Our electrical installers fit more and more home charging points, and today they buy them in. We want our own wall-mounted, single-phase vehicle charger with a socket, so that drivers use the cable they keep in the car.

1. Volume: 20,000 a year.
2. Supply: 230 V, 50 Hz, 32 A, on its own circuit behind an ordinary 40 A breaker. Charging is Mode 3. Leakage protection is built in: 6 mA DC, 30 mA AC.
3. Socket: IEC 62196-2 Type 2. The plug is locked in while charging.
4. Plugging in pushes with up to 100 N.
5. The socket is covered when not in use. The driver opens the cover with one finger, with 10 N at most, and it swings at least 90° clear. It closes and stays closed by itself when the plug leaves.
6. Size on the wall, closed: at most 220 mm wide, 470 mm high and 160 mm deep.
7. Mass: at most 4 kg, so that one person can hold it to the wall.
8. Outdoors in rain and sun, −20 to +50 °C, IP65, IK10.
9. Cables enter from below: a 3 × 6 mm² supply cable, 15 mm across, through an M25 gland, and a 6.5 mm data cable through an M16 gland. The unit is fixed with 5 mm wall screws.
10. The driver can override the charging schedule with one touch and can read four states.
11. No screws show from the front. A fitter opens it with hand tools and can set the front aside without cutting anything.
12. Cost: at most €180 ex works, tested and packed.

We have an assembly and test line, and regular suppliers for sheet metal, castings, extrusions, machined parts, plastics, rubber, springs, circuit boards, cable sets, painting and plating.

## Design

## What the wall, the rain and the driver ask

The unit switches 230 V × 32 A = 7.36 kW; the car does the rectifying. I allow 12 W of loss inside a closed case. The main mechanical load is the 100 N push on the plug. The rest is water, a 20 J blow at −20 °C, and a flap that must shut every time.

## Which way the socket points

| Choice | Taken | Alternative | Why the alternative loses |
|---|---|---|---|
| Socket direction | 35° downward | straight out | the 35.5 mm deep well would lie almost level, and water would stay in it |
| | | straight down | the driver gropes for it, and it competes with the glands for the bottom edge |
| Case | plastic shells | cast aluminium | 2.25 times the weight at equal wall (2.7 against 1.2 g/cm³), and touchable metal needs earthing |
| Visible front | separate hung cover | front housing left bare | its six screws would show |
| Cover | fascia and two cheeks, bonded | one moulding | side panels sunk 3 mm need two full-height slides in a polished tool |
| Electronics | one main board | power and control boards | a second board and another harness, against the cost aim |
| Plug lock | self-locking geared motor | solenoid held on | it would heat the socket all night |

The tilt costs depth. The cover ends 130 mm from the wall, but the flap's hinge reaches 145 mm. That is inside the limit of 160.

Tilted, the 100 N push becomes 100 × cos 35° = 82 N toward the wall and 57 N upward. The larger part presses the front housing onto the rear box.

## A dry box behind a face that comes off

The rear box and front housing form the sealed case. A 2 mm wide tongue on the box enters a groove in the housing and squeezes a 4 mm sponge cord. The groove is 5.5 deep and the tongue 2.8 high, which leaves 2.7 mm, a squeeze of 32%. Six M4 screws lie outside the seal and pull the parts to hard stops.

The cover is no part of the seal. Two pegs on the cheeks hook behind the housing's flange, and two M3 screws go in from below. Unscrewed, the cover drops 1.6 mm onto ledges and still hangs. The fitter swings its foot out and lifts it 6.5 mm to free it.

The glands sit in stepped recesses under the box, so their mouths end about 4 mm above the cover's lower edge.

## A flap that hangs open by nature

On a seat leaning 35°, a loose flap hangs away from the socket. Its weight works against closing, by about 0.2 N × 38 mm × sin 35° = 4 N mm. A torsion spring must shut it: 1.1 mm wire, 8 mm coil, 12 turns.

- Rate: E·d⁴/(64·D·n) = 190,000 × 1.46/(64 × 8 × 12) = 45 N mm per radian.
- With 90° of preload: 71 N mm shut, and 158 N mm at the 110° stop.

The catch is an arm 0.85 mm thick and 12.4 mm long that bends 0.5 mm past a bead, with 3 × 7,000 × 0.225 × 0.5/12.4³ = about 1.25 N (E in MPa, I in mm⁴). On the bead's 10° ramp, with friction of 0.3, closing takes 1.25 × tan 27° × 71 mm = 45 N mm. The rest, less the 4 N mm of weight, is left for the soft lip seal. A dry arm, at about 9,500 MPa, takes 61 N mm and leaves only 6; a frozen one leaves less. So a lower bead, a thinner arm or a stronger spring must be worked out. The bead's underside slopes at 45°, so opening takes about 3 N at the tab.

## Contacts that meet in the right order

I make the socket rather than buy it. At this volume its small tools are spread thin, and a bought socket adds a margin to each unit.

Earth must touch first and the pilots last. All five sleeves seat at one level, so their lengths set the order: 28.5 mm for earth, 26 for live and neutral, 24 for the pilots. Steel springs round the three larger sleeves keep their grip when warm brass relaxes.

Each sleeve has an O-ring in its own gland: 1.5 mm cord in a 1.2 mm gap, a 20% squeeze. The lock pin enters the well from above by 6 mm, through another O-ring.

Four screws join contact body, housing seat and socket ring. Sponge seals the body's flange (2 mm to 1.3) and solid EPDM the screw holes (2 mm to 1.6).

## Mains on one side, signals on the other

The main board lies in the box, with mains on the right and low voltage on the left. Live and neutral pass through a leakage sensor, and live also through a current transformer. The front housing's harnesses run in free loops of about 190 to 230 mm from their tie saddles. The fitter holds the housing 100 mm off, pulls four plugs and sets it aside.

A touch sensor reads the finger through conductive foam behind a fixed button. A mechanical button would need a seal that moves or flexes.

## Materials and processes

| Pieces | Material | Process | What it asks of the shape |
|---|---|---|---|
| Rear box, front housing | PC V0 | injection moulding | 3 mm walls, draft; slides for the gland holes and chin; slanted screw holes drilled |
| Fascia, cheeks | ASA, for sunlight | injection moulding, polished | gates on hidden edges |
| Control panel, button, light guide | PC | injection moulding | button's gate over a pocket in the guide |
| Socket ring, flap | PA6-GF30 | injection moulding | catch formed through a slot |
| Contact body, rear cap | PA6-GF30 V0 | injection moulding | thin, even walls round each contact |
| Main gasket | EPDM sponge | pressed | endless, no joint |
| Flap seal | EPDM, 40 Shore A | pressed | flash off the sealing lip |
| Socket gasket; flange gasket | EPDM; EPDM sponge | die cutting | flat, no thin webs |
| Five sleeves | brass C260, silvered | turning, slitting | stepped collars |
| Flap and contact springs | stainless 301 | coiling of round and flat wire | straight legs; open ring |
| Two boards | FR4 | etching, placing, soldering | clear room round screws |

Bought: lock actuator, sensors, thermistors, glands, breather, O-rings, hinge pin, spring arbor, foam pad, tie saddles, sealing caps, inserts and screws. Harnesses come cut, with their plugs on; the ends for the sleeves stay bare until they are through the rear cap.

## Order of assembly

1. Fit inserts, glands, breather and main board to the box.
2. Put O-rings on the five sleeves and springs on the three larger ones. Thread the leads through the rear cap, crimp them, load the contact body, then add thermistors, cap and lock.
3. Pin flap, seal and spring to the ring.
4. Fit inserts, gasket, saddles, light guide, indicator board, panel and button to the housing; clamp the socket in.
5. On site, screw the box to the wall, cap the screws and wire the supply. Plug in the housing and close it.
6. Hang the bonded cover and screw it from below.

## Check against the brief

| Target | Verdict |
|---|---|
| 20,000 a year | The processes suit it: moulded, pressed, die-cut and turned. Time per unit on the line still to be worked out |
| 230 V, 32 A, Mode 3, leakage | To be tested; inside rise estimated at 15 K, to which sun on the near-black cover must be added. The 6 kA fault rating counts on the 40 A breaker; relays and contacts must be tested against what it lets through |
| Type 2, locked plug | Sizes follow the standard, gauge still to be run; pin enters 6 mm |
| 100 N push | To be tested; 25 N per socket screw if the push is central. What goes through the contacts also hangs on the rear cap's three screws |
| Flap | Opens 110°, met. About 3 N by calculation, to be tested. Self-latching with a cold, dry catch and seal isn't shown: catch or spring to be changed, then tested |
| 220 × 470 × 160 mm | Met: 200 × 422 × 145, with screw heads and flap |
| 4 kg | To be weighed; estimated at 2 to 3.5 kg |
| IP65, IK10, −20 to +50 °C, sun | To be tested; the exposed PC and PA6 need UV-stabilised grades, not yet chosen |
| M25, M16, wall screws | Met: holes 25.3, 16.3 and 5.5 mm |
| Touch, four states | Provided; touch in rain to be tested |
| Hidden screws, service | Met: two screws below, then six; no tie is cut |
| €180 | Not costed. One board for power and control, an own socket and a cover without large slides serve it |

Weak spots that stay open:

- The main gasket's short edges have no screws of their own. How far they bow under the cord's push must be worked out; if too far, they need screws.
- The seal at the wall screws depends on the installer fitting four caps, so the instructions must call for a check before the housing goes on.
- The power harness comes taut soon after 100 mm. It needs a longer loop, or the housing a strap to hang from.
- The lock needs power to release, so the board must store enough for one stroke when the mains fails.

design.py (build123d, millimetres) builds the pieces and their assembly, and ends with product, the parts list, where each made piece names the folder of its shop programs. Its other words: bodies: what moves as one, the first standing still; joins: how the copies of a body hold; joints: a tree, each at 0 in the pose drawn; holds_by: the pair that keeps a setting, or hand, or load; stops: copies that meet at the end of a range; followers: pushed along until they touch; springs: their two ends; order: each copy with the way it comes from, and how far; show: about six seconds of the product at work; stands: false if it is held, hung or bolted down; mounted: what a wall, door or bench holds; limbs: a latch, tab or flap that bends as part of its piece; yearly: how many are made in a year; spec: the ratings, loads, sizes and flows of such a product; turn: leaves its place by turning; tools: tool points with their payload; harnesses: wires and cables with their ends, holds and runs, cut to length. Part 1 of 2:

FILE: design.py
"""Wall-mounted 7.4 kW vehicle charger with a Type 2 socket."""
from functools import cache
from math import copysign, cos, radians, sin, tan

from build123d import *


# The large pieces are drawn on the wall: X across, Y up, Z out of the wall.
WIDTH, HEIGHT, DEPTH = 200, 420, 130
WALL = 3
DRAFT, LEAST_DRAFT, SHUT_OFF = 1, 0.55, 3
ROOT, TIGHT_ROOT = 1.25, 0.75  # radii in the mouldings' inside corners
BOSS, BOSS_HOLE, SCREW_HOLE = 6.5, 2.4, 3.2  # for 2.9 thread-forming screws

# Cover: fascia and cheeks
SKIN = 2.5
COVER_BACK = 56
SLOPE, PEAK_R, KNEE_R = 31, 19, 16
TOP_PEAK, LOW_PEAK = COVER_BACK + PEAK_R, DEPTH - PEAK_R
BOW = 6.5
CHEEK, RIM, SUNK = 2, 11, 3
# Shields: top, shoulder, waist, foot, bottom, corner radius
RECESS_RIM = (361, (53, 350), (63, 215), (44, 30), 26, 10)
RECESS_FLOOR = (321, (39, 316), (44, 215), (37, 40), 37, 6)
WINDOW = (350, (49, 341), (58, 228), (48, 121), 114, 8)
RAMP, RECESS_BLEND = ((46, DEPTH), (87, 124), (128, 111.5)), 2
HOOK_Y, HOOK, DROP, SWING, LIFT = 390, 5, 1.6, 1.6, 6.5  # unscrewed, the cover drops onto ledges, swings out below and lifts off
GATE_W, GATE_H, GATE_ROOM = 6, 1.7, 0.7  # edge gates, and the room for a gate's vestige
COVER_SCREWS, COVER_SCREW_HEAD = [(x, 107) for x in (-50, 50)], 1.65

# Rear box and front housing
SEAL_W, SEAL_H, SEAL_R, BOX_Y = 159, 371, 14, 205
BOX_BOTTOM = BOX_Y - (SEAL_H + WALL) / 2
BOX_EDGE = 7
SPLIT, FLANGE, TONGUE, CORD, GROOVE = 62, 2.5, 2.8, 4, 5.5
LID_SCREWS = [(x, y) for x in (-88, 88) for y in (75, 210, 345)]
WALL_SCREWS, WALL_POCKET = [(x, y) for x in (-62, 62) for y in (72, 368)], 12
POWER_X, DATA_X, GLAND_Z = 40, -8, 32
POWER_CABLE, DATA_CABLE = 15, 6.5  # the installer's cables
GLAND_MOUTH, GLAND_SEAL, SHEATH = (29, 25), 17, -25  # outward from the box's wall: the glands' mouths, their seals, the end of the supply's sheath
# The glands' stepped seat: middle, width, height; 8 of each cap nut stand clear under the box for a spanner
BAYS, BAY_Z = [(POWER_X, 48, 34), (18, 92, 30)], 54
VENT_X, VENT_Z = -50, 33  # breather
POWER_Y, DATA_Y = (y - GLAND_Z * tan(radians(DRAFT)) for _, _, y in BAYS)
VENT_Y = BOX_BOTTOM + (SPLIT - VENT_Z) * tan(radians(DRAFT))
ENTRIES = [(POWER_X, POWER_Y, GLAND_Z, 25), (DATA_X, DATA_Y, GLAND_Z, 16), (VENT_X, VENT_Y, VENT_Z, 20)]
CHIN = [(BOX_BOTTOM - WALL, SPLIT), (SKIN, 100), (SKIN, LOW_PEAK), (SKIN + 4, LOW_PEAK), (SKIN + 4.2, 97), (BOX_BOTTOM, SPLIT)]
CHIN_W, CHIN_RIBS = 126, (-50, 0, 50)
SHROUD_Y, FLANGE_Y, FLANGE_W = 42, (60, HOOK_Y + 2), WIDTH - 2 * (CHEEK + 0.3 + GATE_ROOM)
FACE, FACE_LOW, FACE_EDGE, DIP, DIP_R = 122, 107, 6, (108, 170), (30, 150)
POD_BLEND, DISH_BLEND = 8, 1.2
# Sections over the socket's seat: height, half width, half length, fullness
POD = [(-25, 85, 57.5, 2), (2, 54, 54, 2)]
DISH = [(0, 50.7, 50.7, 2), (55, 57.5, 62, 3.6)]
SCOOP, SCOOP_R, SCOOP_FLARE, SCOOP_BLEND = (0, 148, 93), 21.5, 15, 4  # finger room under the flap's tab

# Control panel
PANEL = 1.5
PANEL_FOOT, PANEL_ARCH = (52, 236), 257
BUTTON_Y = 295
BUTTON = (BUTTON_Y + 7, (13, BUTTON_Y + 5), (13.5, BUTTON_Y), (13, BUTTON_Y - 5), BUTTON_Y - 7, 2.5)
HALO = 1.3
DOT = 4
DOTS = [(0, 285 - 6.5 * k) for k in range(4)]
LIGHT_Y, LIGHT_W, LIGHT_H = 283, 38, 50
FOAM_W, FOAM_H = 14, 7  # conductive foam behind the button

# Boards
PCB = 1.6
MAIN_W, MAIN_H, MAIN_Y, MAIN_Z, MAIN_HOLE = 140, 270, 220, 10.5, 3.7
MAIN_SCREWS = [(-64, 91), (64, 91), (-64, 215), (-12, 189), (43, 231), (-64, 349), (64, 349)]
SUPPLY_X, SUPPLY_Y = {"L": 30.5, "N": 38, "PE": 45.5}, 115  # the installer's terminal block
OUTLET_X, OUTLET_Y = {"L": 19, "N": 29, "PE": 39}, 248  # the keyed plug of the socket's leads
LINK_X, LINK_Y = {"L": (22, 18), "N": (35, 30)}, (173, 232)  # soldered links through the sensors
LINK_ENDS, LINK_HOLE = [at for xs in LINK_X.values() for at in zip(xs, LINK_Y)], 4.4
METER_AT, LEAK_AT, SENSOR_EYE = (20, 190), (26, 212), 18
METER, LEAK = (22, 11, 9), (32, 12, 13.5)  # width, thickness, eye
PLUGS = {"clamp": (-47, 106), "pilot": (-60, 258), "lock": (-60, 275), "panel": (-42, 340)}
LAMP_W, LAMP_H, LAMP_Z = 62, 60, FACE - WALL - 7.5
LAMP_PLUG = (0, LIGHT_Y + LAMP_H / 2 - 4)
PANEL_LEAD = ["+12V", "GND", "LED1", "LED2", "LED3", "LED4", "HALO", "TOUCH"]
LAMP_SCREWS = [(x, LIGHT_Y + y) for x in (-26, 26) for y in (-20, 20)]

# Tie saddles on bosses in the front housing: mains on the right, low voltage on the left
SADDLES = {"power": (60, 295), "signal": (-55, 270), "panel": (-36, 335)}
SADDLE_W, SADDLE_H, SADDLE_FOOT, BRIDGE_Y, TUNNEL = 9.5, 6.5, 1.8, 9.5, (5.2, 2.5)

# The socket's pieces are drawn on its seat: Z toward the plug, Y toward the hinge.
TILT = 35
SEAT = Pos(0, 193, 105.5) * Rot(X=TILT)
RING_R, RING_BORE, RING_EDGE, RING_TOP, RING_WALL = 50, 35, 15, 18, 2.5
FLAP_R, FLAP_DIMPLE_R, TAB, TAB_R, TAIL = 34, 26.5, 20, 16, 4.5
ARROW = [(0, -37.5), (-2.5, -42.5), (2.5, -42.5)]
HINGE_Y, HINGE_Z, PIN, PIN_LENGTH, OPENING = 38, 10.5, 3, 28, 110
KNURL, PIN_ENTRY, KNOCK_OUT = 3.25, 3.4, 2
NOTCH_Z = HINGE_Z - TAIL * sin(radians(OPENING)) + (RING_TOP - HINGE_Z) * cos(radians(OPENING))
CATCH_Y, SLOT_W, SLOT_H = -32, 8, 2.5
FLAP_BACK, KNUCKLE_R, KNUCKLE_W = RING_TOP - RING_WALL, 3.6, 2.5
GASKET, GASKET_SET = 2, 1.6
# The catch slides down a long, flat ramp, so that the spring alone takes it past the bead
CATCH_W, CATCH = 4.4, [(CATCH_Y + y, z) for y, z in ((0, FLAP_BACK), (-0.12, 4.55), (-1.5, 3.15), (-1.3, 2.3), (0.7, 2.3), (0.85, FLAP_BACK))]
BEAD = [(-33, 3.7), (-34.3, 11), (-35.6, 11), (-36, GASKET_SET), (-35.1, GASKET_SET)]
SKID_R, SKID, SKID_RAMP = 33.2, 1.5, (-30, 0)
SPRING_WIRE, SPRING_R, SPRING_PITCH, SPRING_TURNS, SPRING_LEGS, SPRING_PRELOAD = 1.1, 4, 1.13, 12, (4.8, 8), 90
SPRING_LENGTH, LEG_Y = SPRING_PITCH * SPRING_TURNS, HINGE_Y - SPRING_R - SPRING_WIRE / 2
ARBOR, ARBOR_LENGTH = 6, 14
# The flap's seal: how far outside the well's outline, and height of the underside
LIP, LIP_BORE, LIP_ROOT, LIP_TIP = 0.85, -5.5, (-2, 14.3), (2.2, 13.1)
FLANGE_Z, FLANGE_BACK = -WALL - 1.3, -7
SOCKET_SCREWS, SOCKET_HOLE = [(x, y) for x in (-28, 28) for y in (-28, 28)], 3.8
# IEC 62196-2 Type 2 socket-outlet
WELL_R, WELL_FLAT, WELL_DEPTH, MOUTH, BODY_WALL, BODY_FLANGE = 25.9, 18.9, 35.5, 13.5, 2.5, 70
POWER_TUBE, PILOT_TUBE, TUBE_TOP = 13.8, 9.3, MOUTH - 8
POWER = {"N": (-16, 0), "PE": (0, 0), "L": (16, 0)}  # looking into the socket, flat up, N and CP lie left, L1 and PP right
PILOTS = {"CP": (-8, 11.2), "PP": (8, 11.2)}
SPARE = [(-8, -13.9), (8, -13.9)]
FLOOR = MOUTH - WELL_DEPTH
BODY_BACK = FLOOR - BODY_WALL
# Sleeves: earth meets the plug first, the pilots last
POWER_SLEEVE = dict(bore=5.8, relief=6.2, outside=8, length=26, floor=7.5, collar=12, barrel=6, wire=3.6, slit=0.8, finger=16, clip=True)
EARTH_SLEEVE = POWER_SLEEVE | dict(length=28.5)
PILOT_SLEEVE = dict(bore=2.8, relief=3.2, outside=4.6, length=24, floor=9.5, collar=8.5, barrel=2.4, wire=1.1, slit=0.5, finger=12, clip=False)
CONTACTS = [([*POWER.values()], POWER_SLEEVE), ([*PILOTS.values()], PILOT_SLEEVE)]
LEAD_IN, BAND, COLLAR, BARREL, CRIMP = 0.4, 2, 3, 10, 8
CLIP, CLIP_W, CLIP_SEAT, CLIP_BACK, CLIP_WRAP, CLIP_PRELOAD = 0.3, 3, 7.5, 2.5, 330, 15  # steel spring round the fingers
DRILL_POINT = 140
SLEEVE_Z, SLEEVE_CORD, SLEEVE_GLAND, CHIMNEY = BODY_BACK - 2, 1.5, 1.2, 1.25  # each collar lies in its own chimney, behind an O-ring
CONE, CONE_ANGLE, PUSHER = 1.2, 20, 1.1  # ISO 3601-2 lead-in of the O-rings' glands; a step on the collar pushes the ring through it
PROBES, PROBE, PROBE_LENGTH = [(POWER[pole][0], -9.2) for pole in ("N", "L")], 3, 13
CAP_Z, CAP = BODY_BACK - 9, 3.5
CAP_SCREWS = [(-18.5, 11.5), (18.5, 11.5), (0, -21)]
LOCK_Y, LOCK_Z, LOCK_PIN, LOCK_STROKE = 24.2, -11.5, 4, 7
LOCK_SCREWS, LOCK_EAR_Z = [(-19, 29), (19, 29)], -14.5
LOCK_RING, LOCK_GLAND, LOCK_GLAND_DEPTH = (3.75, 1.8), 6.8, 3.2
LOCK_MOUTH, LOCK_SOCKET, LOCK_SOCKET_DEPTH = (-21, 38, -30), 7, 6  # Micro-Fit 3.0 socket, 2 x 2, on the actuator's left side
TIE_NECK, TIE_NECK_W, TIE_HEAD = (-32, PROBES[0][1]), 4, (3, 8)  # the rear cap's tongue for the tie round the thermistors' leads


def prism(sketch, z0, z1, draft=0):
    """The sketch from z0 to z1, narrowing toward z1 by the draft."""
    with BuildPart() as p:
        with BuildSketch(Plane.XY.offset(z0)):
            add(sketch)
        extrude(amount=z1 - z0)
        if draft:
            sides = [f for f in faces() if abs(f.normal_at().Z) < 0.5]
            add(p.part.solid().draft(sides, Plane((0, 0, z0), z_dir=(0, 0, z1 - z0)), draft), mode=Mode.REPLACE)
    return p.part


def plate(w, h, r, x=0, y=0):
    with BuildSketch() as s, Locations((x, y)):
        RectangleRounded(w, h, r) if r else Rectangle(w, h)
    return s.sketch


def posts(places, d, z0, z1, draft=0):
    """Round bosses or holes, d across at z0."""
    with BuildPart() as p:
        with BuildSketch(Plane.XZ):
            Polygon((0, z0), (d / 2, z0), (d / 2 - abs(z1 - z0) * tan(radians(draft)), z1), (0, z1), align=None)
        revolve(axis=Axis.Z)
    return [Pos(at) * p.part for at in places]


def level(part, z):
    """The flat faces at a height."""
    return part.faces().filter_by(Plane.XY).filter_by_position(Axis.Z, z - 0.01, z + 0.01)


def roots(part, z):
    """The edges round all that stands on those faces."""
    return [e for f in level(part, z) for w in f.inner_wires() for e in w.edges()]


def across(sketch, width=WIDTH + 10):
    """A side view, drawn in (Y, Z), extruded across the product."""
    with BuildPart() as p:
        with BuildSketch(Plane.YZ):
            add(sketch)
        extrude(amount=width / 2, both=True)
    return p.part


def figure(*corners):
    with BuildSketch() as s:
        Polygon(*corners, align=None)
    return s.sketch


def side_view(inset=0):
    """The cover's rounded parallelogram."""
    tip = PEAK_R / tan(radians(45 - SLOPE / 2)) - PEAK_R
    fall = (DEPTH - COVER_BACK) * tan(radians(SLOPE))
    with BuildSketch() as s:
        Polygon((fall - tip, COVER_BACK), (HEIGHT + tip, COVER_BACK), (HEIGHT + tip - fall, DEPTH), (-tip, DEPTH), align=None)
        fillet(vertices().sort_by(Axis.X)[1:3], KNEE_R)
        fillet([v for v in vertices() if not 0 < v.X < HEIGHT], PEAK_R)
        if inset:
            offset(amount=-inset)
    return s.sketch


@cache
def bow(inset, past=10):
    """All that lies between the bowed sides, which close in slightly toward the front."""
    sag = BOW * (1 + 2 * past / HEIGHT) ** 2
    x = WIDTH / 2 - inset + past * tan(radians(LEAST_DRAFT))
    with BuildSketch() as s:
        with BuildLine():
            for side in (-1, 1):
                ThreePointArc((side * (x - sag), -past), (side * x, HEIGHT / 2), (side * (x - sag), HEIGHT + past))
            for y in (-past, HEIGHT + past):
                Line((sag - x, y), (x - sag, y))
        make_face()
    return prism(s.sketch, COVER_BACK - past, DEPTH + past, LEAST_DRAFT)


def shield(top, shoulder, waist, foot, bottom, r, grow=0):
    """Four arcs with round corners."""
    right = [(x + grow, y + way * grow) for (x, y), way in ((shoulder, 0.8), (waist, 0), (foot, -0.8))]
    left = [(-x, y) for x, y in right]
    with BuildSketch() as s:
        with BuildLine():
            for arc in (right, left, (right[0], (0, top + grow), left[0]), (right[2], (0, bottom - grow), left[2])):
                ThreePointArc(*arc)
        make_face()
        fillet(vertices(), r + grow)
    return s.sketch


def seal_line(grow=0):
    return plate(SEAL_W + 2 * grow, SEAL_H + 2 * grow, SEAL_R + grow, y=BOX_Y)


def behind_face(lift=0):
    """All behind the housing's face, which dips under the socket to make room for the plug."""
    with BuildSketch() as s:
        Polygon((0, 0), (HEIGHT, 0), (HEIGHT, FACE), (DIP[1], FACE), (DIP[0], FACE_LOW), (0, FACE_LOW), align=None)
        for y, r in zip(DIP, DIP_R):
            fillet(vertices().filter_by_position(Axis.X, y - 1, y + 1), r)
    return Pos(Z=lift) * across(s.sketch)


def recess(grow=0):
    """The fascia's bevelled hollow, which runs out downward over a ramp."""
    with BuildPart() as p:
        for z, outline in ((DEPTH, RECESS_RIM), (FACE_LOW, RECESS_FLOOR)):
            with BuildSketch(Plane.XY.offset(z)):
                add(shield(*outline, grow))
        loft(ruled=True)
        with BuildSketch(Plane.YZ):
            with BuildLine():
                ThreePointArc(*RAMP)
                Polyline(RAMP[2], (RAMP[2][0], SPLIT), (0, SPLIT), (0, DEPTH + 3), RAMP[0])
            make_face()
        extrude(amount=WIDTH / 2, both=True, mode=Mode.SUBTRACT)
    return p.part


def window():
    return prism(shield(*WINDOW), DEPTH + 1, FACE_LOW, DRAFT)


def from_below(places, d, y0, y1):
    """Upright holes at (X, Z)."""
    return [Rot(X=90) * post for post in posts(places, d, -y1, -y0)]


def under_fascia(gap):
    """The housing's face with the control panel on it."""
    return behind_face(gap) + prism(plate(WIDTH, HEIGHT, 0, y=PANEL_FOOT[1] - gap + HEIGHT / 2), 0, FACE + PANEL + gap)


def make_fascia():
    with BuildPart() as bevel:
        add(Pos(Z=-SKIN) * recess(1))
        add(prism(shield(*WINDOW, 1.5), DEPTH - SKIN, FACE_LOW, DRAFT))
        add(under_fascia(0.3), mode=Mode.SUBTRACT)
    with BuildPart() as p:
        add(across(side_view() - side_view(SKIN)))
        add(across(figure((-1, LOW_PEAK), (BOX_Y, LOW_PEAK), (BOX_Y, TOP_PEAK + 0.5), (HEIGHT + 1, TOP_PEAK + 0.5), (HEIGHT + 1, 0), (-1, 0))), mode=Mode.SUBTRACT)
        add(bow(CHEEK), mode=Mode.INTERSECT)
        add(bevel.part)
        add(recess(), mode=Mode.SUBTRACT)
        add(window(), mode=Mode.SUBTRACT)
        for x, z in COVER_SCREWS:
            add(prism(plate(14, SKIN, 0, x, SKIN / 2), LOW_PEAK, z - 6, LEAST_DRAFT))
        add(from_below(COVER_SCREWS, 3.4, -1, SKIN + 1), mode=Mode.SUBTRACT)
        front = faces().filter_by(Axis.Z).sort_by(Axis.Z)[-1]
        fillet([e for e in front.inner_wires()[0].edges() if e.center().Y > RAMP[0][0] + 1], RECESS_BLEND)
        lip = edges().sort_by_distance((0, WINDOW[4] - SKIN, RAMP[2][1] + SKIN))[0]
        fillet([lip, *[e for e in roots(p, DEPTH - SKIN) if e.center().Y > RAMP[0][0] + 1]], ROOT)
    return p.part


@cache
def make_right_cheek():
    with BuildSketch() as back:  # rib that the fascia is bonded to, and hook
        add(side_view(SKIN + 0.1) - side_view(SKIN + 1.4))
        Polygon((0, 0), (HEIGHT, 0), (HEIGHT, TOP_PEAK + 2), (0, LOW_PEAK + 2), align=None, mode=Mode.SUBTRACT)
        add(side_view(RIM - CHEEK))
        with Locations((HOOK_Y, SPLIT - WALL / 2)):
            RectangleRounded(HOOK, WALL - 0.6, 1)
    with BuildPart() as p:
        add(across(side_view()) - bow(CHEEK))
        add(across(back.sketch) - bow(CHEEK + SUNK))
        add(across(side_view(RIM)) - bow(SUNK), mode=Mode.SUBTRACT)
        add(bow(0), mode=Mode.INTERSECT)
        split(bisect_by=Plane.YZ)
        outside = max((f for f in faces() if f.inner_wires()), key=lambda f: f.bounding_box().max.X)
        fillet(outside.edges(), 0.8)
        pocket = plate(GATE_W + 3, GATE_H + 0.3, 0, HEIGHT / 2, DEPTH - SKIN + (GATE_H + 0.1) / 2)  # over the fascia's gate
        add(across(pocket) & bow(CHEEK - GATE_ROOM), mode=Mode.SUBTRACT)
    return p.part


def make_left_cheek():
    return mirror(make_right_cheek(), Plane.YZ)


def bay(grow=0):
    steps = [prism(plate(w + 2 * grow, 2 * (y + grow), 3 + grow, x), 0, BAY_Z + grow, DRAFT) for x, w, y in BAYS]
    return [step.fillet(ROOT + grow, step.edges().group_by(Axis.Z)[-1]) for step in steps]


def make_rear_box():
    with BuildPart() as room:
        add(prism(seal_line(-WALL / 2), SPLIT, WALL, DRAFT))
        fillet(edges().group_by(Axis.Z)[0], BOX_EDGE - WALL)
        add(bay(WALL), mode=Mode.SUBTRACT)
        fillet([e for e in edges(Select.NEW) if e.center().Z < BOX_EDGE or e.center().Y < BOX_BOTTOM + 2 * WALL], WALL / 2)
    with BuildPart() as shroud:  # closes the back of the cover and sheds rain
        add(across(side_view() - side_view(WALL)))
        add(prism(plate(WIDTH, HEIGHT, 0, y=SHROUD_Y + HEIGHT / 2), COVER_BACK - 1, TOP_PEAK - 0.2), mode=Mode.INTERSECT)
        add(bow(CHEEK + 0.4), mode=Mode.INTERSECT)
    with BuildPart() as p:
        add(prism(seal_line(WALL / 2), SPLIT, 0, DRAFT))
        fillet(edges().group_by(Axis.Z)[0], BOX_EDGE)
        add(bay(), mode=Mode.SUBTRACT)
        add(shroud.part)
        fillet([e for e in edges(Select.NEW) if e.center().Y > SHROUD_Y + 1], WALL / 2)
        add(prism(plate(WIDTH, 2, 0, y=HOOK_Y - HOOK / 2 - DROP - 1), COVER_BACK + WALL, SPLIT) & bow(CHEEK + 0.4))  # ledges under the cover's hooks
        add(room.part, mode=Mode.SUBTRACT)
        add(prism(seal_line(1) - seal_line(-1), SPLIT, SPLIT + TONGUE))
        add(posts(LID_SCREWS, 10, COVER_BACK - WALL, SPLIT))
        add(posts(LID_SCREWS, 5, SPLIT, SPLIT - 7), mode=Mode.SUBTRACT)
        add(posts(MAIN_SCREWS, BOSS, WALL, MAIN_Z, DRAFT))
        add(posts(MAIN_SCREWS, BOSS_HOLE, MAIN_Z, 2), mode=Mode.SUBTRACT)
        add(posts([(SUPPLY_X["N"], SUPPLY_Y)], 3, WALL, MAIN_Z, DRAFT))
        add(posts(WALL_SCREWS, WALL_POCKET + 4, WALL, MAIN_Z, DRAFT))
        fillet(roots(p, WALL), TIGHT_ROOT)
        add(posts(WALL_SCREWS, WALL_POCKET, MAIN_Z, WALL, DRAFT) + posts(WALL_SCREWS, 5.5, 0, WALL), mode=Mode.SUBTRACT)
        for x, y, z, thread in ENTRIES:  # EN 62444 gland holes
            add(from_below([(x, z)], thread + 0.3, y - 1, y + WALL + 1), mode=Mode.SUBTRACT)
    return p.part


def flare(rows, grow, drop):
    """A smooth body about the socket's axis through two rounded sections."""
    with BuildPart() as p:
        for z, a, b, n in rows:
            full = [[copysign(abs(f(radians(t))) ** (2 / n), f(radians(t))) for f in (sin, cos)] for t in range(180, 540, 15)]
            with BuildSketch(Plane(SEAT).offset(z - drop)):
                with BuildLine():
                    add(Edge.make_spline([((a + grow) * u, (b + grow) * v) for u, v in full], periodic=True))
                make_face()
        loft(ruled=True)
    return p.part


def scoop(grow):
    """A round-bottomed hollow in the dish, as deep as the seat."""
    with BuildPart() as p:
        with BuildSketch(Plane.YZ):
            with BuildLine():
                bowl = CenterArc(SCOOP[1:], SCOOP_R + grow, -90, 90 - SCOOP_FLARE)
                side = PolarLine(bowl @ 1, SCOOP_R, 90 - SCOOP_FLARE)
                Polyline(side @ 1, (SCOOP[1], (side @ 1).Y), bowl @ 0)
            make_face()
        revolve(axis=Axis(SCOOP, (0, 0, 1)))
        split(bisect_by=Plane(SEAT).offset(-grow))
    return p.part


def housing_form(inset):
    """The front housing's outside, or with the wall as inset its room: a pod over the socket and a dish under it."""
    with BuildPart() as pod:
        add(flare(POD, -inset, inset))
        fillet(faces().filter_by(GeomType.PLANE).sort_by(Axis.Z)[-1].edges(), 2)
        split(bisect_by=Plane.XY.offset(FACE - inset - 1))
    with BuildPart() as hollow:
        add(flare(DISH, 0.85 * inset, inset))
        if inset:
            fillet(faces().sort_by_distance(SEAT.position)[0].edges(), TIGHT_ROOT + inset)
    with BuildPart() as p:
        add(prism(seal_line(-CORD / 2 - inset), SPLIT, DEPTH, 1.5))
        add(behind_face(-inset), mode=Mode.INTERSECT)
        fillet([e for e in edges() if e.bounding_box().min.Z > SPLIT + 1 and not (abs(e.center().X) < 1 and SHROUD_Y < e.center().Y < BOX_Y)], FACE_EDGE - inset)
        add(pod.part)
        fillet([e for f in faces().filter_by(Axis.Z) for w in f.inner_wires() for e in w.edges()], POD_BLEND + inset)
        add(hollow.part, mode=Mode.SUBTRACT)
        if inset:
            fillet(edges(Select.NEW), ROOT)
        else:
            dish = faces().sort_by_distance((SEAT * Pos(0, -52, 10)).position)[0]
            fillet([e for e in dish.edges() if all(Plane(SEAT).to_local_coords(e @ t).Z > 1 for t in (0, 1))], DISH_BLEND)
        add(scoop(inset), mode=Mode.SUBTRACT)
        if not inset:
            fillet([e for e in edges(Select.NEW) if Plane(SEAT).to_local_coords(e @ 0.5).Z > 1], SCOOP_BLEND)
            fillet(faces().sort_by_distance(SEAT.position)[0].edges(), TIGHT_ROOT)
    return p.part


def housing_moulding():
    with BuildPart() as groove:
        add(prism(seal_line(CORD / 2 + 0.2) - seal_line(-CORD / 2 - 0.2), SPLIT, SPLIT + GROOVE, DRAFT))
        fillet(edges().group_by(Axis.Z)[-1], ROOT)
    with BuildPart() as p:
        add(prism(plate(FLANGE_W, FLANGE_Y[1] - FLANGE_Y[0], 0, y=sum(FLANGE_Y) / 2), SPLIT, SPLIT + FLANGE))
        add(bow(CHEEK + 0.3), mode=Mode.INTERSECT)
        add(prism(seal_line(CORD / 2 + 2.4), SPLIT, SPLIT + GROOVE + FLANGE, DRAFT))
        fillet(edges(Select.NEW).filter_by_position(Axis.Z, SPLIT + FLANGE - 0.1, DEPTH), ROOT)
        add(housing_form(0))
        fillet(roots(p, SPLIT + GROOVE + FLANGE), ROOT)
        add(across(figure(*CHIN)) & prism(plate(CHIN_W, 60, 0), SPLIT, DEPTH, DRAFT))
        gusset = across(figure(CHIN[5], CHIN[4], (SHROUD_Y, CHIN[4][1]), (SHROUD_Y, SPLIT)))
        add([Pos(Y=-1) * gusset & prism(plate(1.3, 60, 0, x), CHIN[4][1], SPLIT, -LEAST_DRAFT) for x in CHIN_RIBS])
        add(housing_form(WALL), mode=Mode.SUBTRACT)
        add(groove.part, mode=Mode.SUBTRACT)
        add(posts(LID_SCREWS, 8, SPLIT + FLANGE, SPLIT + GROOVE), mode=Mode.SUBTRACT)
        add(posts(LID_SCREWS, 4.5, SPLIT, SPLIT + FLANGE), mode=Mode.SUBTRACT)
        add(from_below(COVER_SCREWS, 4, 0, 10), mode=Mode.SUBTRACT)
        add(posts([*LAMP_SCREWS, *SADDLES.values()], BOSS, FACE - WALL, LAMP_Z, DRAFT))
        add(posts([*LAMP_SCREWS, *SADDLES.values()], BOSS_HOLE, LAMP_Z, FACE - 2), mode=Mode.SUBTRACT)
        add(prism(shield(*BUTTON, 0.3) + plate(DOT + 0.6, 30, 2, y=DOTS[1][1] - 0.5), FACE - WALL, FACE), mode=Mode.SUBTRACT)
        add(socket_opening(), mode=Mode.SUBTRACT)
    return p.part


def socket_opening():
    """The contact body's way through the slanted seat, drawn along the mould's pull."""
    r, slant = WELL_R + BODY_WALL + 0.5, WALL * sin(radians(TILT)) / 2
    with BuildPart() as p:
        for z, grow in ((-25, 0), (25, 0.5)):
            with BuildSketch(Plane(SEAT.position + (0, slant, z))):
                Ellipse(r + grow, r * cos(radians(TILT)) + slant + grow)
        loft(ruled=True)
    return p.part


def make_front_housing():
    with BuildPart() as p:
        add(housing_moulding())
        with Locations(SEAT):
            add(posts(SOCKET_SCREWS, SOCKET_HOLE, -WALL - 1, 1), mode=Mode.SUBTRACT)
    return p.part


def make_main_gasket():
    with BuildPart() as p:
        with BuildSketch(Plane.XZ.offset(-BOX_Y)), Locations((SEAL_W / 2, 0)):
            Circle(CORD / 2)
        sweep(path=seal_line().wire())
    return p.part


def make_control_panel():
    x, y = PANEL_FOOT
    with BuildPart() as p:
        with BuildSketch():
            add(shield(*WINDOW, 1))
            with BuildLine():
                ThreePointArc((-x, y), (0, PANEL_ARCH), (x, y))
                Polyline((x, y), (WIDTH, y), (WIDTH, 0), (-WIDTH, 0), (-WIDTH, y), (-x, y))
            make_face(mode=Mode.SUBTRACT)
            add(shield(*BUTTON, 0.05), mode=Mode.SUBTRACT)
            with Locations(DOTS):
                Circle(DOT / 2 + 0.05, mode=Mode.SUBTRACT)
        extrude(amount=PANEL)
    return p.part


def make_touch_button():
    return prism(shield(*BUTTON, -HALO - 0.1), 0, PANEL)


def make_light_guide():
    """Lies on the inside of the housing; its cup rims the button and its pegs are the four lights."""
    top = WALL + PANEL
    with BuildPart() as p:
        add(prism(plate(LIGHT_W, LIGHT_H, 4, y=LIGHT_Y), -2, 0))
        add(prism(shield(*BUTTON), 0, top, DRAFT))
        add(prism(shield(*BUTTON, -HALO), WALL, top), mode=Mode.SUBTRACT)
        add(prism(shield(*BUTTON, -1.6), -2, 1.3, DRAFT), mode=Mode.SUBTRACT)
        add(posts([(0, BUTTON_Y)], 3, WALL, WALL - GATE_ROOM, DRAFT), mode=Mode.SUBTRACT)  # under the button's gate
        add(posts(DOTS, DOT, 0, top, DRAFT))
        add(posts(DOTS, 3, -2, -5.5, DRAFT))
    return p.part


def make_indicator_board():
    with BuildPart() as p:
        add(prism(plate(LAMP_W, LAMP_H, 0, y=LIGHT_Y), 0, PCB))
        add(posts(LAMP_SCREWS, SCREW_HOLE, 0, PCB), mode=Mode.SUBTRACT)
    return p.part


def make_main_board():
    with BuildPart() as p:
        add(prism(plate(MAIN_W, MAIN_H, 0, y=MAIN_Y), 0, PCB))
        add(posts(MAIN_SCREWS, MAIN_HOLE, 0, PCB) + posts(LINK_ENDS, LINK_HOLE, 0, PCB), mode=Mode.SUBTRACT)
    return p.part


def well(grow=0):
    """The Type 2 outline: a circle with a flat on top."""
    with BuildSketch() as s:
        Circle(WELL_R + grow)
        with Locations((0, WELL_FLAT + grow)):
            Rectangle(80, 20, align=(Align.CENTER, Align.MIN), mode=Mode.SUBTRACT)
    return s.sketch


def turned(*corners):
    """A profile in (radius, Z), revolved."""
    with BuildPart() as p:
        with BuildSketch(Plane.XZ):
            Polygon(*corners, align=None)
        revolve(axis=Axis.Z)
    return p.part


def tube(d, bore, length):
    with BuildPart() as p:
        Cylinder(d / 2, length)
        Hole(bore / 2)
    return p.part


def o_ring(bore, cord):
    return Torus((bore + cord) / 2, cord / 2)


def along_hinge(d, x0, x1, draft=0):
    return Pos(0, HINGE_Y, HINGE_Z) * Rot(Y=90) * posts([(0, 0)], d, x0, x1, draft)[0]


def ring_notches(grow=0):
    """Room for the flap's hinge, flared for the open flap, and for its finger tab."""
    x, knee, end = TAB / 2 + 0.3 + grow, HINGE_Y + 3 - grow / 2, RING_R + 2
    half = [(x + 12 - grow, 27.5), (x, RING_BORE + 1), (x, knee), (x + end - knee, end)]
    hinge = figure(*half, *[(-u, v) for u, v in half[::-1]])
    return [prism(s, NOTCH_Z - grow, RING_TOP + 1, -DRAFT) for s in (hinge, plate(2 * x, RING_R, 0, y=-RING_R))]


def ring_hollow():  # open to the tab's notch at its lowest corners, to drain
    bore, w = RING_BORE, RING_WALL
    hinge, tab = ring_notches(w)
    with BuildPart() as p:
        add(turned((bore + w - 0.3, 0), (RING_R - w + 0.2, 0), (RING_R - w - 0.5, RING_EDGE - w + 0.4), (bore + w, RING_TOP - w - 0.5)))
        fillet(edges().filter_by(GeomType.CIRCLE).filter_by_position(Axis.Z, 1, RING_TOP), ROOT)
        add([hinge, tab - [prism(plate(6, 8, 0, side * (TAB / 2 + 2), 4 - RING_R), 0, RING_TOP, SHUT_OFF) for side in (-1, 1)]], mode=Mode.SUBTRACT)
        add(prism(plate(PIN_LENGTH + 3, 20, 0, y=HINGE_Y), RING_TOP, HINGE_Z - PIN, DRAFT), mode=Mode.SUBTRACT)
        add(posts(SOCKET_SCREWS, 7.5, RING_TOP, GASKET_SET, DRAFT), mode=Mode.SUBTRACT)
    return p.part


def spring_seat(grow=0):
    return plate(1.6 + 2 * grow, 1.6 + 2 * grow, grow / 2, SPRING_LENGTH / 2, LEG_Y + 0.8)


def pin_bores():
    """The hinge pin goes in from the left, up to the step of a narrower hole on the right."""
    x = PIN_LENGTH / 2
    return along_hinge(PIN, -x, x) + along_hinge(PIN_ENTRY, -x, -RING_R, -LEAST_DRAFT), along_hinge(KNOCK_OUT, x, RING_R, -LEAST_DRAFT)


def make_socket_ring():
    with BuildPart() as p:
        add(turned((RING_BORE - 0.3, 0), (RING_R, 0), (RING_R - 0.4, RING_EDGE), (RING_BORE, RING_TOP)))
        fillet(edges().filter_by(GeomType.CIRCLE).filter_by_position(Axis.Z, 1, RING_TOP), 1)
        add(posts([(0, 0)], 2 * (RING_R - RING_WALL - 1), 0, GASKET_SET), mode=Mode.SUBTRACT)
        add([ring_hollow(), *ring_notches(), *pin_bores()], mode=Mode.SUBTRACT)
        add(across(figure(*BEAD)) & prism(plate(CATCH_W + 2, 20, 0, y=CATCH_Y), 0, RING_TOP, DRAFT))
        add(posts(SOCKET_SCREWS, 3, GASKET_SET, RING_EDGE, LEAST_DRAFT), mode=Mode.SUBTRACT)
        add(prism(spring_seat(2), GASKET_SET, NOTCH_Z + 2, DRAFT))
        add(prism(spring_seat(), GASKET_SET, NOTCH_Z + 2, -DRAFT), mode=Mode.SUBTRACT)
    return p.part


def catch_taper():
    return prism(plate(CATCH_W, 2 * SLOT_H, 0, y=CATCH_Y), FLAP_BACK, 0, SHUT_OFF)


def make_flap():
    back = FLAP_BACK
    lid = turned((0, back), (RING_BORE, back), (RING_R, RING_EDGE - RING_WALL), (RING_R, RING_EDGE), (RING_BORE, RING_TOP), (0, RING_TOP))
    with BuildPart() as knuckle:
        with BuildSketch(Plane.YZ):
            with Locations((HINGE_Y, HINGE_Z)):
                Circle(KNUCKLE_R)
            Polygon((HINGE_Y, HINGE_Z - 2), (HINGE_Y + KNUCKLE_R, HINGE_Z), (HINGE_Y + 4, back), (HINGE_Y - 15, back), align=None)
        extrude(amount=TAB, both=True)
    with BuildPart() as skids:  # the open flap rides the plug on them
        add(turned((SKID_R - SKID, back), (SKID_R - SKID + 0.15, GASKET), (SKID_R - 0.15, GASKET), (SKID_R, back)))
        add(across(figure((SKID_RAMP[1], back), (-RING_R, back), (-RING_R, GASKET), (SKID_RAMP[0], GASKET))), mode=Mode.INTERSECT)
        add(prism(plate(SLOT_W + 0.4, 20, 0, y=CATCH_Y), back, 0, -DRAFT), mode=Mode.SUBTRACT)
    with BuildPart() as p:
        add(lid)
        with BuildSketch():
            with Locations((0, TAB_R + 0.5 - RING_R)):
                Circle(TAB_R)
            Rectangle(TAB, 2 * RING_R, mode=Mode.INTERSECT)
            Circle(FLAP_R)
        extrude(amount=RING_TOP, mode=Mode.INTERSECT)
        add(Pos(Z=0.5) * lid & prism(figure(*ARROW), 0, RING_TOP + 1))
        add(prism(plate(TAB, 20, 0, y=HINGE_Y + TAIL - 10), back, RING_TOP))
        add(posts([(0, 0)], 2 * FLAP_DIMPLE_R, RING_TOP, RING_TOP - 0.4), mode=Mode.SUBTRACT)
        for side in (-1, 1):
            add(knuckle.part & prism(plate(KNUCKLE_W, 20, 0, side * (TAB - KNUCKLE_W) / 2, HINGE_Y), back, 0, LEAST_DRAFT))
        add(along_hinge(PIN + 0.2, -TAB, TAB), mode=Mode.SUBTRACT)
        add(prism(plate(TAB - KNUCKLE_W, 1.8, 0, y=LEG_Y - 0.9), back, back - 2.8))  # the spring's leg bears on it
        add(prism(well(LIP_BORE - 0.1) - well(LIP_BORE - 1.5), back, LIP_ROOT[1]))  # centres the seal
        add(skids.part)
        # The catch: a sprung arm whose barb is formed through the slot in the face.
        add(across(figure(*CATCH)) & catch_taper())
        add(prism(plate(SLOT_W, SLOT_H, 0, y=CATCH_Y - SLOT_H / 2), back, RING_TOP), mode=Mode.SUBTRACT)
    return p.part


def well_cone(*rows):
    """A body through the well's outline, grown by so much at each height."""
    with BuildPart() as p:
        for grow, z in rows:
            with BuildSketch(Plane.XY.offset(z)):
                add(well(grow))
        loft(ruled=True)
    return p.part


def make_flap_seal():  # a soft lip that the socket's rim bends back
    with BuildPart() as p:
        add(well_cone((LIP_ROOT[0], FLAP_BACK), *[(grow, z + LIP) for grow, z in (LIP_ROOT, LIP_TIP)], LIP_TIP))
        add(well_cone(LIP_ROOT, (LIP_TIP[0] - 0.25, LIP_TIP[1])), mode=Mode.SUBTRACT)
        add(prism(well(LIP_BORE), LIP_ROOT[1], FLAP_BACK), mode=Mode.SUBTRACT)
    return p.part


def make_socket_gasket():  # seals the four screw holes
    with BuildPart() as p:
        with BuildSketch():
            Circle(RING_R - RING_WALL - 1.5)
            add(well(BODY_WALL), mode=Mode.SUBTRACT)
            with Locations(SOCKET_SCREWS):
                Circle(1.8, mode=Mode.SUBTRACT)
        extrude(amount=GASKET)
    return p.part


def make_flange_gasket():  # seals the contact body in the housing
    with BuildPart() as p:
        with BuildSketch():
            RectangleRounded(BODY_FLANGE, BODY_FLANGE, 6)
            add(well(BODY_WALL + 0.3 + ROOT), mode=Mode.SUBTRACT)
            with Locations(SOCKET_SCREWS):
                Circle(BOSS / 2, mode=Mode.SUBTRACT)
        extrude(amount=GASKET)
    return p.part


def make_flap_spring():
    with BuildPart() as p:
        with BuildSketch(Plane.XZ), Locations((SPRING_R, SPRING_LENGTH / 2)):
            Rectangle(SPRING_WIRE + 0.02, SPRING_LENGTH + SPRING_WIRE + 0.02)
        revolve(axis=Axis.Z)
        for z, leg in ((0, SPRING_LEGS[0]), (SPRING_LENGTH, -SPRING_LEGS[1])):
            with BuildSketch(Plane.XZ), Locations((SPRING_R, z)):
                Circle(SPRING_WIRE / 2)
            extrude(amount=leg)
    return p.part


def ring_gland(d, depth):
    """An O-ring's bore, from the mouth of its lead-in at Z 0."""
    with BuildPart() as p:
        add(turned((0, 0), (d / 2 + CONE * tan(radians(CONE_ANGLE)), 0), (d / 2, CONE), (d / 2, depth), (0, depth)))
        fillet(edges().filter_by(GeomType.CIRCLE).sort_by(Axis.Z)[1], 0.5)
    return p.part


def lock_bore():
    """The lock pin's guide and the gland of its O-ring, which the actuator's face closes."""
    gland = Pos(0, LOCK_Y, LOCK_Z) * Rot(X=90) * ring_gland(LOCK_GLAND, LOCK_GLAND_DEPTH)
    return gland + from_below([(0, LOCK_Z)], LOCK_PIN + 0.2, WELL_FLAT - 1, LOCK_Y)


def make_contact_body():
    with BuildPart() as p:
        add(prism(plate(BODY_FLANGE, BODY_FLANGE, 6), FLANGE_BACK, FLANGE_Z))
        add(prism(well(BODY_WALL + 0.3), FLANGE_Z, MOUTH, LEAST_DRAFT))
        add(prism(well(BODY_WALL + 0.2), FLANGE_BACK, BODY_BACK, LEAST_DRAFT))
        fillet(roots(p, FLANGE_Z) + roots(p, FLANGE_BACK), ROOT)
        add(posts(SOCKET_SCREWS, BOSS, FLANGE_Z, -WALL))
        add(prism(plate(LOCK_GLAND + 4, 6, 0, y=LOCK_Y - 3), FLANGE_BACK, LOCK_Z - LOCK_GLAND / 2 - 2, LEAST_DRAFT))
        add(prism(well(-0.1), FLOOR, MOUTH, -LEAST_DRAFT), mode=Mode.SUBTRACT)
        chamfer(faces().sort_by(Axis.Z)[-1].inner_wires()[0].edges(), 0.8)
        fillet(level(p, FLOOR).edges(), ROOT)
        add(posts([*POWER.values(), *SPARE], POWER_TUBE + 0.2, FLOOR, TUBE_TOP, LEAST_DRAFT))
        add(posts(PILOTS.values(), PILOT_TUBE + 0.2, FLOOR, TUBE_TOP, LEAST_DRAFT))
        fillet(roots(p, FLOOR), TIGHT_ROOT)
        add(posts(PROBES, BOSS, BODY_BACK, CAP_Z + 0.5, LEAST_DRAFT))
        for places, sleeve in CONTACTS:
            add(posts(places, sleeve["collar"] + 2 * CHIMNEY, BODY_BACK, CAP_Z + 0.5, LEAST_DRAFT))
            add(posts(places, sleeve["collar"] + 0.3, SLEEVE_Z - CONE, CAP_Z, -LEAST_DRAFT), mode=Mode.SUBTRACT)
            with Locations([(*at, SLEEVE_Z - CONE) for at in places]):
                add(ring_gland(sleeve["outside"] + 2 * SLEEVE_GLAND, BODY_BACK - SLEEVE_Z + CONE), mode=Mode.SUBTRACT)
            add(posts(places, 1.15 * sleeve["outside"], BODY_BACK, TUBE_TOP - 2.5, LEAST_DRAFT), mode=Mode.SUBTRACT)
            add(posts(places, sleeve["relief"] + 0.3, TUBE_TOP - 2.5, TUBE_TOP), mode=Mode.SUBTRACT)
        add(posts(SPARE, 7, TUBE_TOP, FLOOR, LEAST_DRAFT), mode=Mode.SUBTRACT)  # L2 and L3 stay blind on one phase
        for places, foot, tip in ((CAP_SCREWS, BODY_BACK, CAP_Z), (LOCK_SCREWS, FLANGE_BACK, LOCK_EAR_Z)):
            add(posts(places, BOSS, foot, tip, DRAFT))
            add(posts(places, BOSS_HOLE + 0.1, tip, foot + 1.2, LEAST_DRAFT), mode=Mode.SUBTRACT)
        add(posts(SOCKET_SCREWS, SOCKET_HOLE, FLANGE_BACK, -WALL), mode=Mode.SUBTRACT)
        add(posts(PROBES, PROBE + 0.1, BODY_BACK, CAP_Z, -LEAST_DRAFT), mode=Mode.SUBTRACT)
        add(lock_bore(), mode=Mode.SUBTRACT)
    return p.part


def make_rear_cap():  # its spigots hold the sleeves' collars and part the crimps
    with BuildPart() as p:
        with BuildSketch(Plane.XY.offset(CAP_Z - CAP)):
            add(well(1))
            with Locations(PROBES):  # open notches, into which the thermistors' leads are laid
                SlotCenterPoint((0, -WELL_R / 2), (0, 0), PROBE + 0.6, mode=Mode.SUBTRACT)
            with Locations(TIE_NECK), Locations((-TIE_NECK_W, 0)):  # the tongue to which they are tied
                Rectangle(*TIE_HEAD)
                Rectangle(WELL_R / 2, TIE_NECK_W, align=(Align.MIN, Align.CENTER))
            fillet([v for v in vertices() if v.Y < -1 and Vector(v).length > WELL_R], TIGHT_ROOT)
        extrude(amount=CAP)
        for places, sleeve in CONTACTS:
            add(posts(places, sleeve["collar"], CAP_Z, SLEEVE_Z - COLLAR, DRAFT))
            add(posts(places, sleeve["collar"], CAP_Z - CAP, CAP_Z - 9, DRAFT))
            add(posts(places, sleeve["barrel"] + 0.3, SLEEVE_Z - COLLAR, CAP_Z - 9, -DRAFT), mode=Mode.SUBTRACT)
        add(posts(CAP_SCREWS, SCREW_HOLE, CAP_Z - CAP, CAP_Z), mode=Mode.SUBTRACT)
    return p.part


def sleeve(bore, relief, outside, length, floor, collar, barrel, wire, slit, finger, clip):
    """Four fingers, whose band at the mouth grips the plug's pin; a stepped collar; a crimp barrel."""
    end, point = -COLLAR - BARREL, 0.5 / tan(radians(DRILL_POINT / 2))
    with BuildPart() as p:
        add(turned((wire / 2, end), (barrel / 2, end), (barrel / 2, -COLLAR), (collar / 2, -COLLAR), (collar / 2, -CONE),
                   (outside / 2 + PUSHER, -CONE), (outside / 2 + PUSHER, 0), (outside / 2, 0), (outside / 2, length),
                   (bore / 2 + LEAD_IN, length), (bore / 2, length - LEAD_IN), (bore / 2, length - BAND), (relief / 2, length - BAND), (relief / 2, floor),
                   (bore / 2, floor), (0, floor - bore * point), (0, end + CRIMP + wire * point), (wire / 2, end + CRIMP)))
        if clip:
            add(Pos(Z=length - CLIP_BACK) * tube(collar, CLIP_SEAT, CLIP_W + 0.2), mode=Mode.SUBTRACT)
        with Locations((0, 0, length)), PolarLocations(0, 2, angular_range=180):
            Box(collar, slit, 2 * finger, mode=Mode.SUBTRACT)
    return p.part


def make_contact_spring():
    with BuildPart() as p:
        with BuildSketch(Plane.XZ), Locations(((CLIP_SEAT + CLIP) / 2, 0)):
            Rectangle(CLIP, CLIP_W)
        revolve(axis=Axis.Z, revolution_arc=CLIP_WRAP)
    return p.part


def make_earth_sleeve():
    return sleeve(**EARTH_SLEEVE)


def make_power_sleeve():
    return sleeve(**POWER_SLEEVE)


def make_pilot_sleeve():
    return sleeve(**PILOT_SLEEVE)


def make_lock_actuator():
    with BuildPart() as p:
        add(prism(plate(30, 20, 2, y=LOCK_Y + 10), FLANGE_BACK - 0.3, -36))
        with BuildSketch(Plane(LOCK_MOUTH, z_dir=(1, 0, 0))):
            Rectangle(LOCK_SOCKET + 1.4, LOCK_SOCKET + 1.4)
            Rectangle(LOCK_SOCKET, LOCK_SOCKET, mode=Mode.SUBTRACT)
        extrude(amount=LOCK_SOCKET_DEPTH)
        add(prism(plate(45, 8, 3, y=LOCK_SCREWS[0][1]), LOCK_EAR_Z - 2, LOCK_EAR_Z))
        add(posts(LOCK_SCREWS, SCREW_HOLE, LOCK_EAR_Z - 2, LOCK_EAR_Z), mode=Mode.SUBTRACT)
        add(from_below([(0, LOCK_Z)], LOCK_PIN + 0.1, LOCK_Y, LOCK_Y + 17), mode=Mode.SUBTRACT)
    return p.part


def make_lock_pin():
    with BuildPart() as p:
        add(from_below([(0, LOCK_Z)], LOCK_PIN, WELL_FLAT + 1, LOCK_Y + 17))
        chamfer(edges().sort_by(Axis.Y)[0], 0.8)
    return p.part


def hexagon(flats, bore, height):
    with BuildPart() as p:
        with BuildSketch():
            RegularPolygon(flats / 2, 6, major_radius=False, rotation=30)
            Circle(bore / 2, mode=Mode.SUBTRACT)
        extrude(amount=height)
    return p.part


def make_power_gland():
    with BuildPart() as p:
        add(turned((POWER_CABLE / 2, -10), (12.5, -10), (12.5, 23), (14.5, 23), (11, GLAND_MOUTH[0]), (POWER_CABLE / 2, GLAND_MOUTH[0])))
        add([hexagon(30, POWER_CABLE, 5), Pos(Z=10) * hexagon(30, POWER_CABLE, 13)])
    return p.part


def make_breather():
    return turned((6, -9), (10, -9), (10, 0), (14, 0), (13.5, 2), (3, 2), (2.5, 3), (0, 3), (0, 0), (6, 0))

def make_sealing_cap():  # covers the head of the installer's wall screw
    r = WALL_POCKET / 2 + 0.3
    return turned((r - 1.5, -3), (r, -3), (r, 0), (r + 1.2, 0), (r + 1.2, 1.2), (0, 1.2), (0, 0), (r - 1.5, 0))


def make_data_gland():
    with BuildPart() as p:
        add(turned((0, -8), (8, -8), (8, 0), (7.6, 0), (7.6, 5.5), (10.6, 5.5), (10.6, 19), (7.6, GLAND_MOUTH[1]), (0, GLAND_MOUTH[1])))
        add(Rot(Z=30) * hexagon(19, 8, 3.5))
        add(posts([(0, 0)], 8.5, -8, GLAND_MOUTH[1]), mode=Mode.SUBTRACT)
        add(Pos(Z=GLAND_SEAL) * tube(10, DATA_CABLE, 8))  # its seal, drawn tight on the cable
    return p.part


def make_hinge_pin():  # the knurl at its tail bites into the ring
    with BuildPart() as p:
        add(posts([(0, 0)], PIN, 0, PIN_LENGTH))
        chamfer(edges().filter_by(GeomType.CIRCLE), 0.3)
        add(posts([(0, 0)], KNURL, 0.3, 3.3))
    return p.part


def make_touch_pad():
    return prism(plate(FOAM_W, FOAM_H, 0, y=BUTTON_Y), 0, 10)


def make_tie_saddle():  # a foot for the screw, and a bridge that keeps the bundle off its head
    with BuildPart() as p:
        add(prism(plate(SADDLE_W, SADDLE_W, 0, y=BRIDGE_Y), 0, SADDLE_H))
        fillet(edges().group_by(Axis.Z)[-1], 1)
        add(prism(plate(SADDLE_W, SADDLE_W + BRIDGE_Y, 3, y=BRIDGE_Y / 2), 0, SADDLE_FOOT))
        Hole(SCREW_HOLE / 2)
        with Locations((0, BRIDGE_Y, SADDLE_FOOT + TUNNEL[1] / 2)):
            Box(SADDLE_W, *TUNNEL, mode=Mode.SUBTRACT)
    return p.part


def ring_sensor(width, thick, eye):
    with BuildPart() as p:
        Box(width, thick, SENSOR_EYE + width / 2, align=(Align.CENTER, Align.CENTER, Align.MIN))
        fillet(edges().filter_by(Axis.Y).group_by(Axis.Z)[-1], width / 3)
        add(from_below([(0, SENSOR_EYE)], eye, -thick, thick), mode=Mode.SUBTRACT)
    return p.part


def screw(d, length, head, high, point):
    return turned((0, -length), (d / 2 - point / 2, -length), (d / 2, point - length), (d / 2, 0), (head / 2, 0), (head / 2, 0.3 * high), (head / 4, high), (0, high))


def tapping(d, length):
    return screw(d, length, 1.9 * d, 0.83 * d, 0.8 * d)


def button_head(d, length):
    return screw(d, length, 1.9 * d, 0.55 * d, 0.4)


def insert(d, length):
    return turned((d / 2, 0), (d / 2, -length), (d / 2 + 0.5, -length), (d / 2 + 0.5, 0))


def on_wall(x=0, y=0, z=0):
    return Rot(X=90) * Pos(x, y + COVER_SCREW_HEAD, z)


def on_seat(x=0, y=0, z=0):
    return on_wall() * SEAT * Pos(x, y, z)


def entry(k, z=0):
    """On the sloping wall at a gland hole, Z outward."""
    return on_wall(*ENTRIES[k][:3]) * Rot(X=90 + DRAFT) * Pos(Z=z)


FLIP = Rot(X=180)
FRONT, BACK, UP, DOWN, RIGHT, LEFT = (0, -1, 0), (0, 1, 0), (0, 0, 1), (0, 0, -1), (1, 0, 0), (-1, 0, 0)
OUT, TO_HINGE = (on_seat(*way).position - on_seat().position for way in ((0, 0, 1), (0, 1, 0)))
ENTRY_OUT = entry(0, 1).position - entry(0).position
MAIN_TOP = MAIN_Z + PCB
POWER_COPIES = ["Power sleeve-1", "Earth sleeve-1", "Power sleeve-2"]


def copies(name, count):
    return [f"{name}-{k + 1}" for k in range(count)]


def put(what, way, travel=40):
    return {"put": [what] if isinstance(what, str) else what, "from": way, "travel": travel}


# Wiring
AMPS, CLAMP_AMPS, POWER_WIRE = 32, 0.05, "6 mm2 XLPE 125C flex"
COLOURS, LOAD = {"L": "brown", "N": "blue", "PE": "green-yellow"}, {"L": AMPS, "N": AMPS, "PE": 0}
LOCK_LEAD = [("MOTOR_A", "orange", 0.35), ("MOTOR_B", "pink", 0.35), ("LOCKED", "grey", 0.001), ("GND", "black", 0.001)]
PANEL_COLOURS = ["red", "black", "white", "grey", "violet", "orange", "pink", "yellow"]
# Free length and arch of the supply's cores; the earth has the most slack, and lets go last
SUPPLY_CORES = {"PE": (88, (45, 77, 46), (49, 90, 63), (48, 107, 57)), "N": (76, (39, 85, 42), (38, 108, 47)), "L": (63, (35, 80, 41), (31, 96, 46))}


def wall(x, y, z):
    return on_wall(x, y, z).position


def seat(x, y, z):
    return on_seat(x, y, z).position


def on_main(ref, **more):
    return {"board": "Main board-1", "ref": ref, **more}


def crimp(copy, at):
    """The lead's bare end is threaded through the rear cap, and then crimped in its sleeve."""
    return {"on": "Contact body-1", "drawn": copy, "by": "crimp", "at": seat(*at, SLEEVE_Z - COLLAR - BARREL), "out": -OUT, "fitted_in_place": True}


def saddle(name, bundle, after):
    x, y = SADDLES[name]
    return {"tie": f"Tie saddle-{list(SADDLES).index(name) + 1}", "at": wall(x, y + BRIDGE_Y, LAMP_Z - SADDLE_H - bundle / 2), "along": UP, "after": after}


def in_gland(k, by, z, way="along"):
    return {"by": by, "at": entry(k, z).position, way: -ENTRY_OUT}


def link(name, pole, pads, *points):
    """A wire on the main board that is threaded through the sensors, bent down and soldered."""
    return {"name": name, "after": "Leakage sensor-1", "ends": {"relay": on_main(pads[0]), "outlet": on_main(pads[1])},
            "runs": [{"via": ["relay", 78, *[wall(*at, MAIN_TOP + SENSOR_EYE) for at in points], "outlet"], "dressed": True}],
            "wires": [[f"{pole}_LINK>{pole}_OUT", "relay.1", "outlet.1", f"{POWER_WIRE} {COLOURS[pole]}", AMPS]]}


HARNESSES = [
    link("Live link", "L", ("W1", "W2"), (20.5, 186), (20.5, 195), (23.3, 208), (23, 217)),
    link("Neutral link", "N", ("W3", "W4"), (35, 187), (34.5, 194), (29.3, 208), (28.7, 217)),
    # The next three belong to the front housing. Each runs from its saddle in a free loop, and is plugged with the housing held 100 off.
    # The power loop comes taut first: its tie and its latched plug take the pull. Its sleeve is a second insulation against the indicator board.
    {"name": "Socket power", "after": "Rear cap-1",
     "ends": {"board": on_main("J2"), **{pole: crimp(copy, at) for copy, (pole, at) in zip(POWER_COPIES, POWER.items())}},
     "holds": {"fork": {"at": seat(40, 0, -60), "along": RIGHT}, "saddle": saddle("power", 10.5, "Socket screw-1")},
     "runs": [["L", 38, seat(21, 0, -55), "fork"], ["PE", 57, seat(6, 0, -57), seat(22, 0, -62), "fork"], ["N", 72, seat(-10, 0, -57), seat(14, 0, -64), "fork"],
              {"via": ["fork", 103, wall(58, 243, 77), "saddle", 190, wall(60, 325, 94), wall(48, 344, 74), wall(30, 318, 62), wall(28, 270, 80), "board"], "cover": "white sleeve"}],
     "wires": [[pole + "_OUT", f"board.{pin}", pole + ".1", f"{POWER_WIRE} {COLOURS[pole]}", LOAD[pole]] for pin, pole in enumerate(OUTLET_X, 1)]},
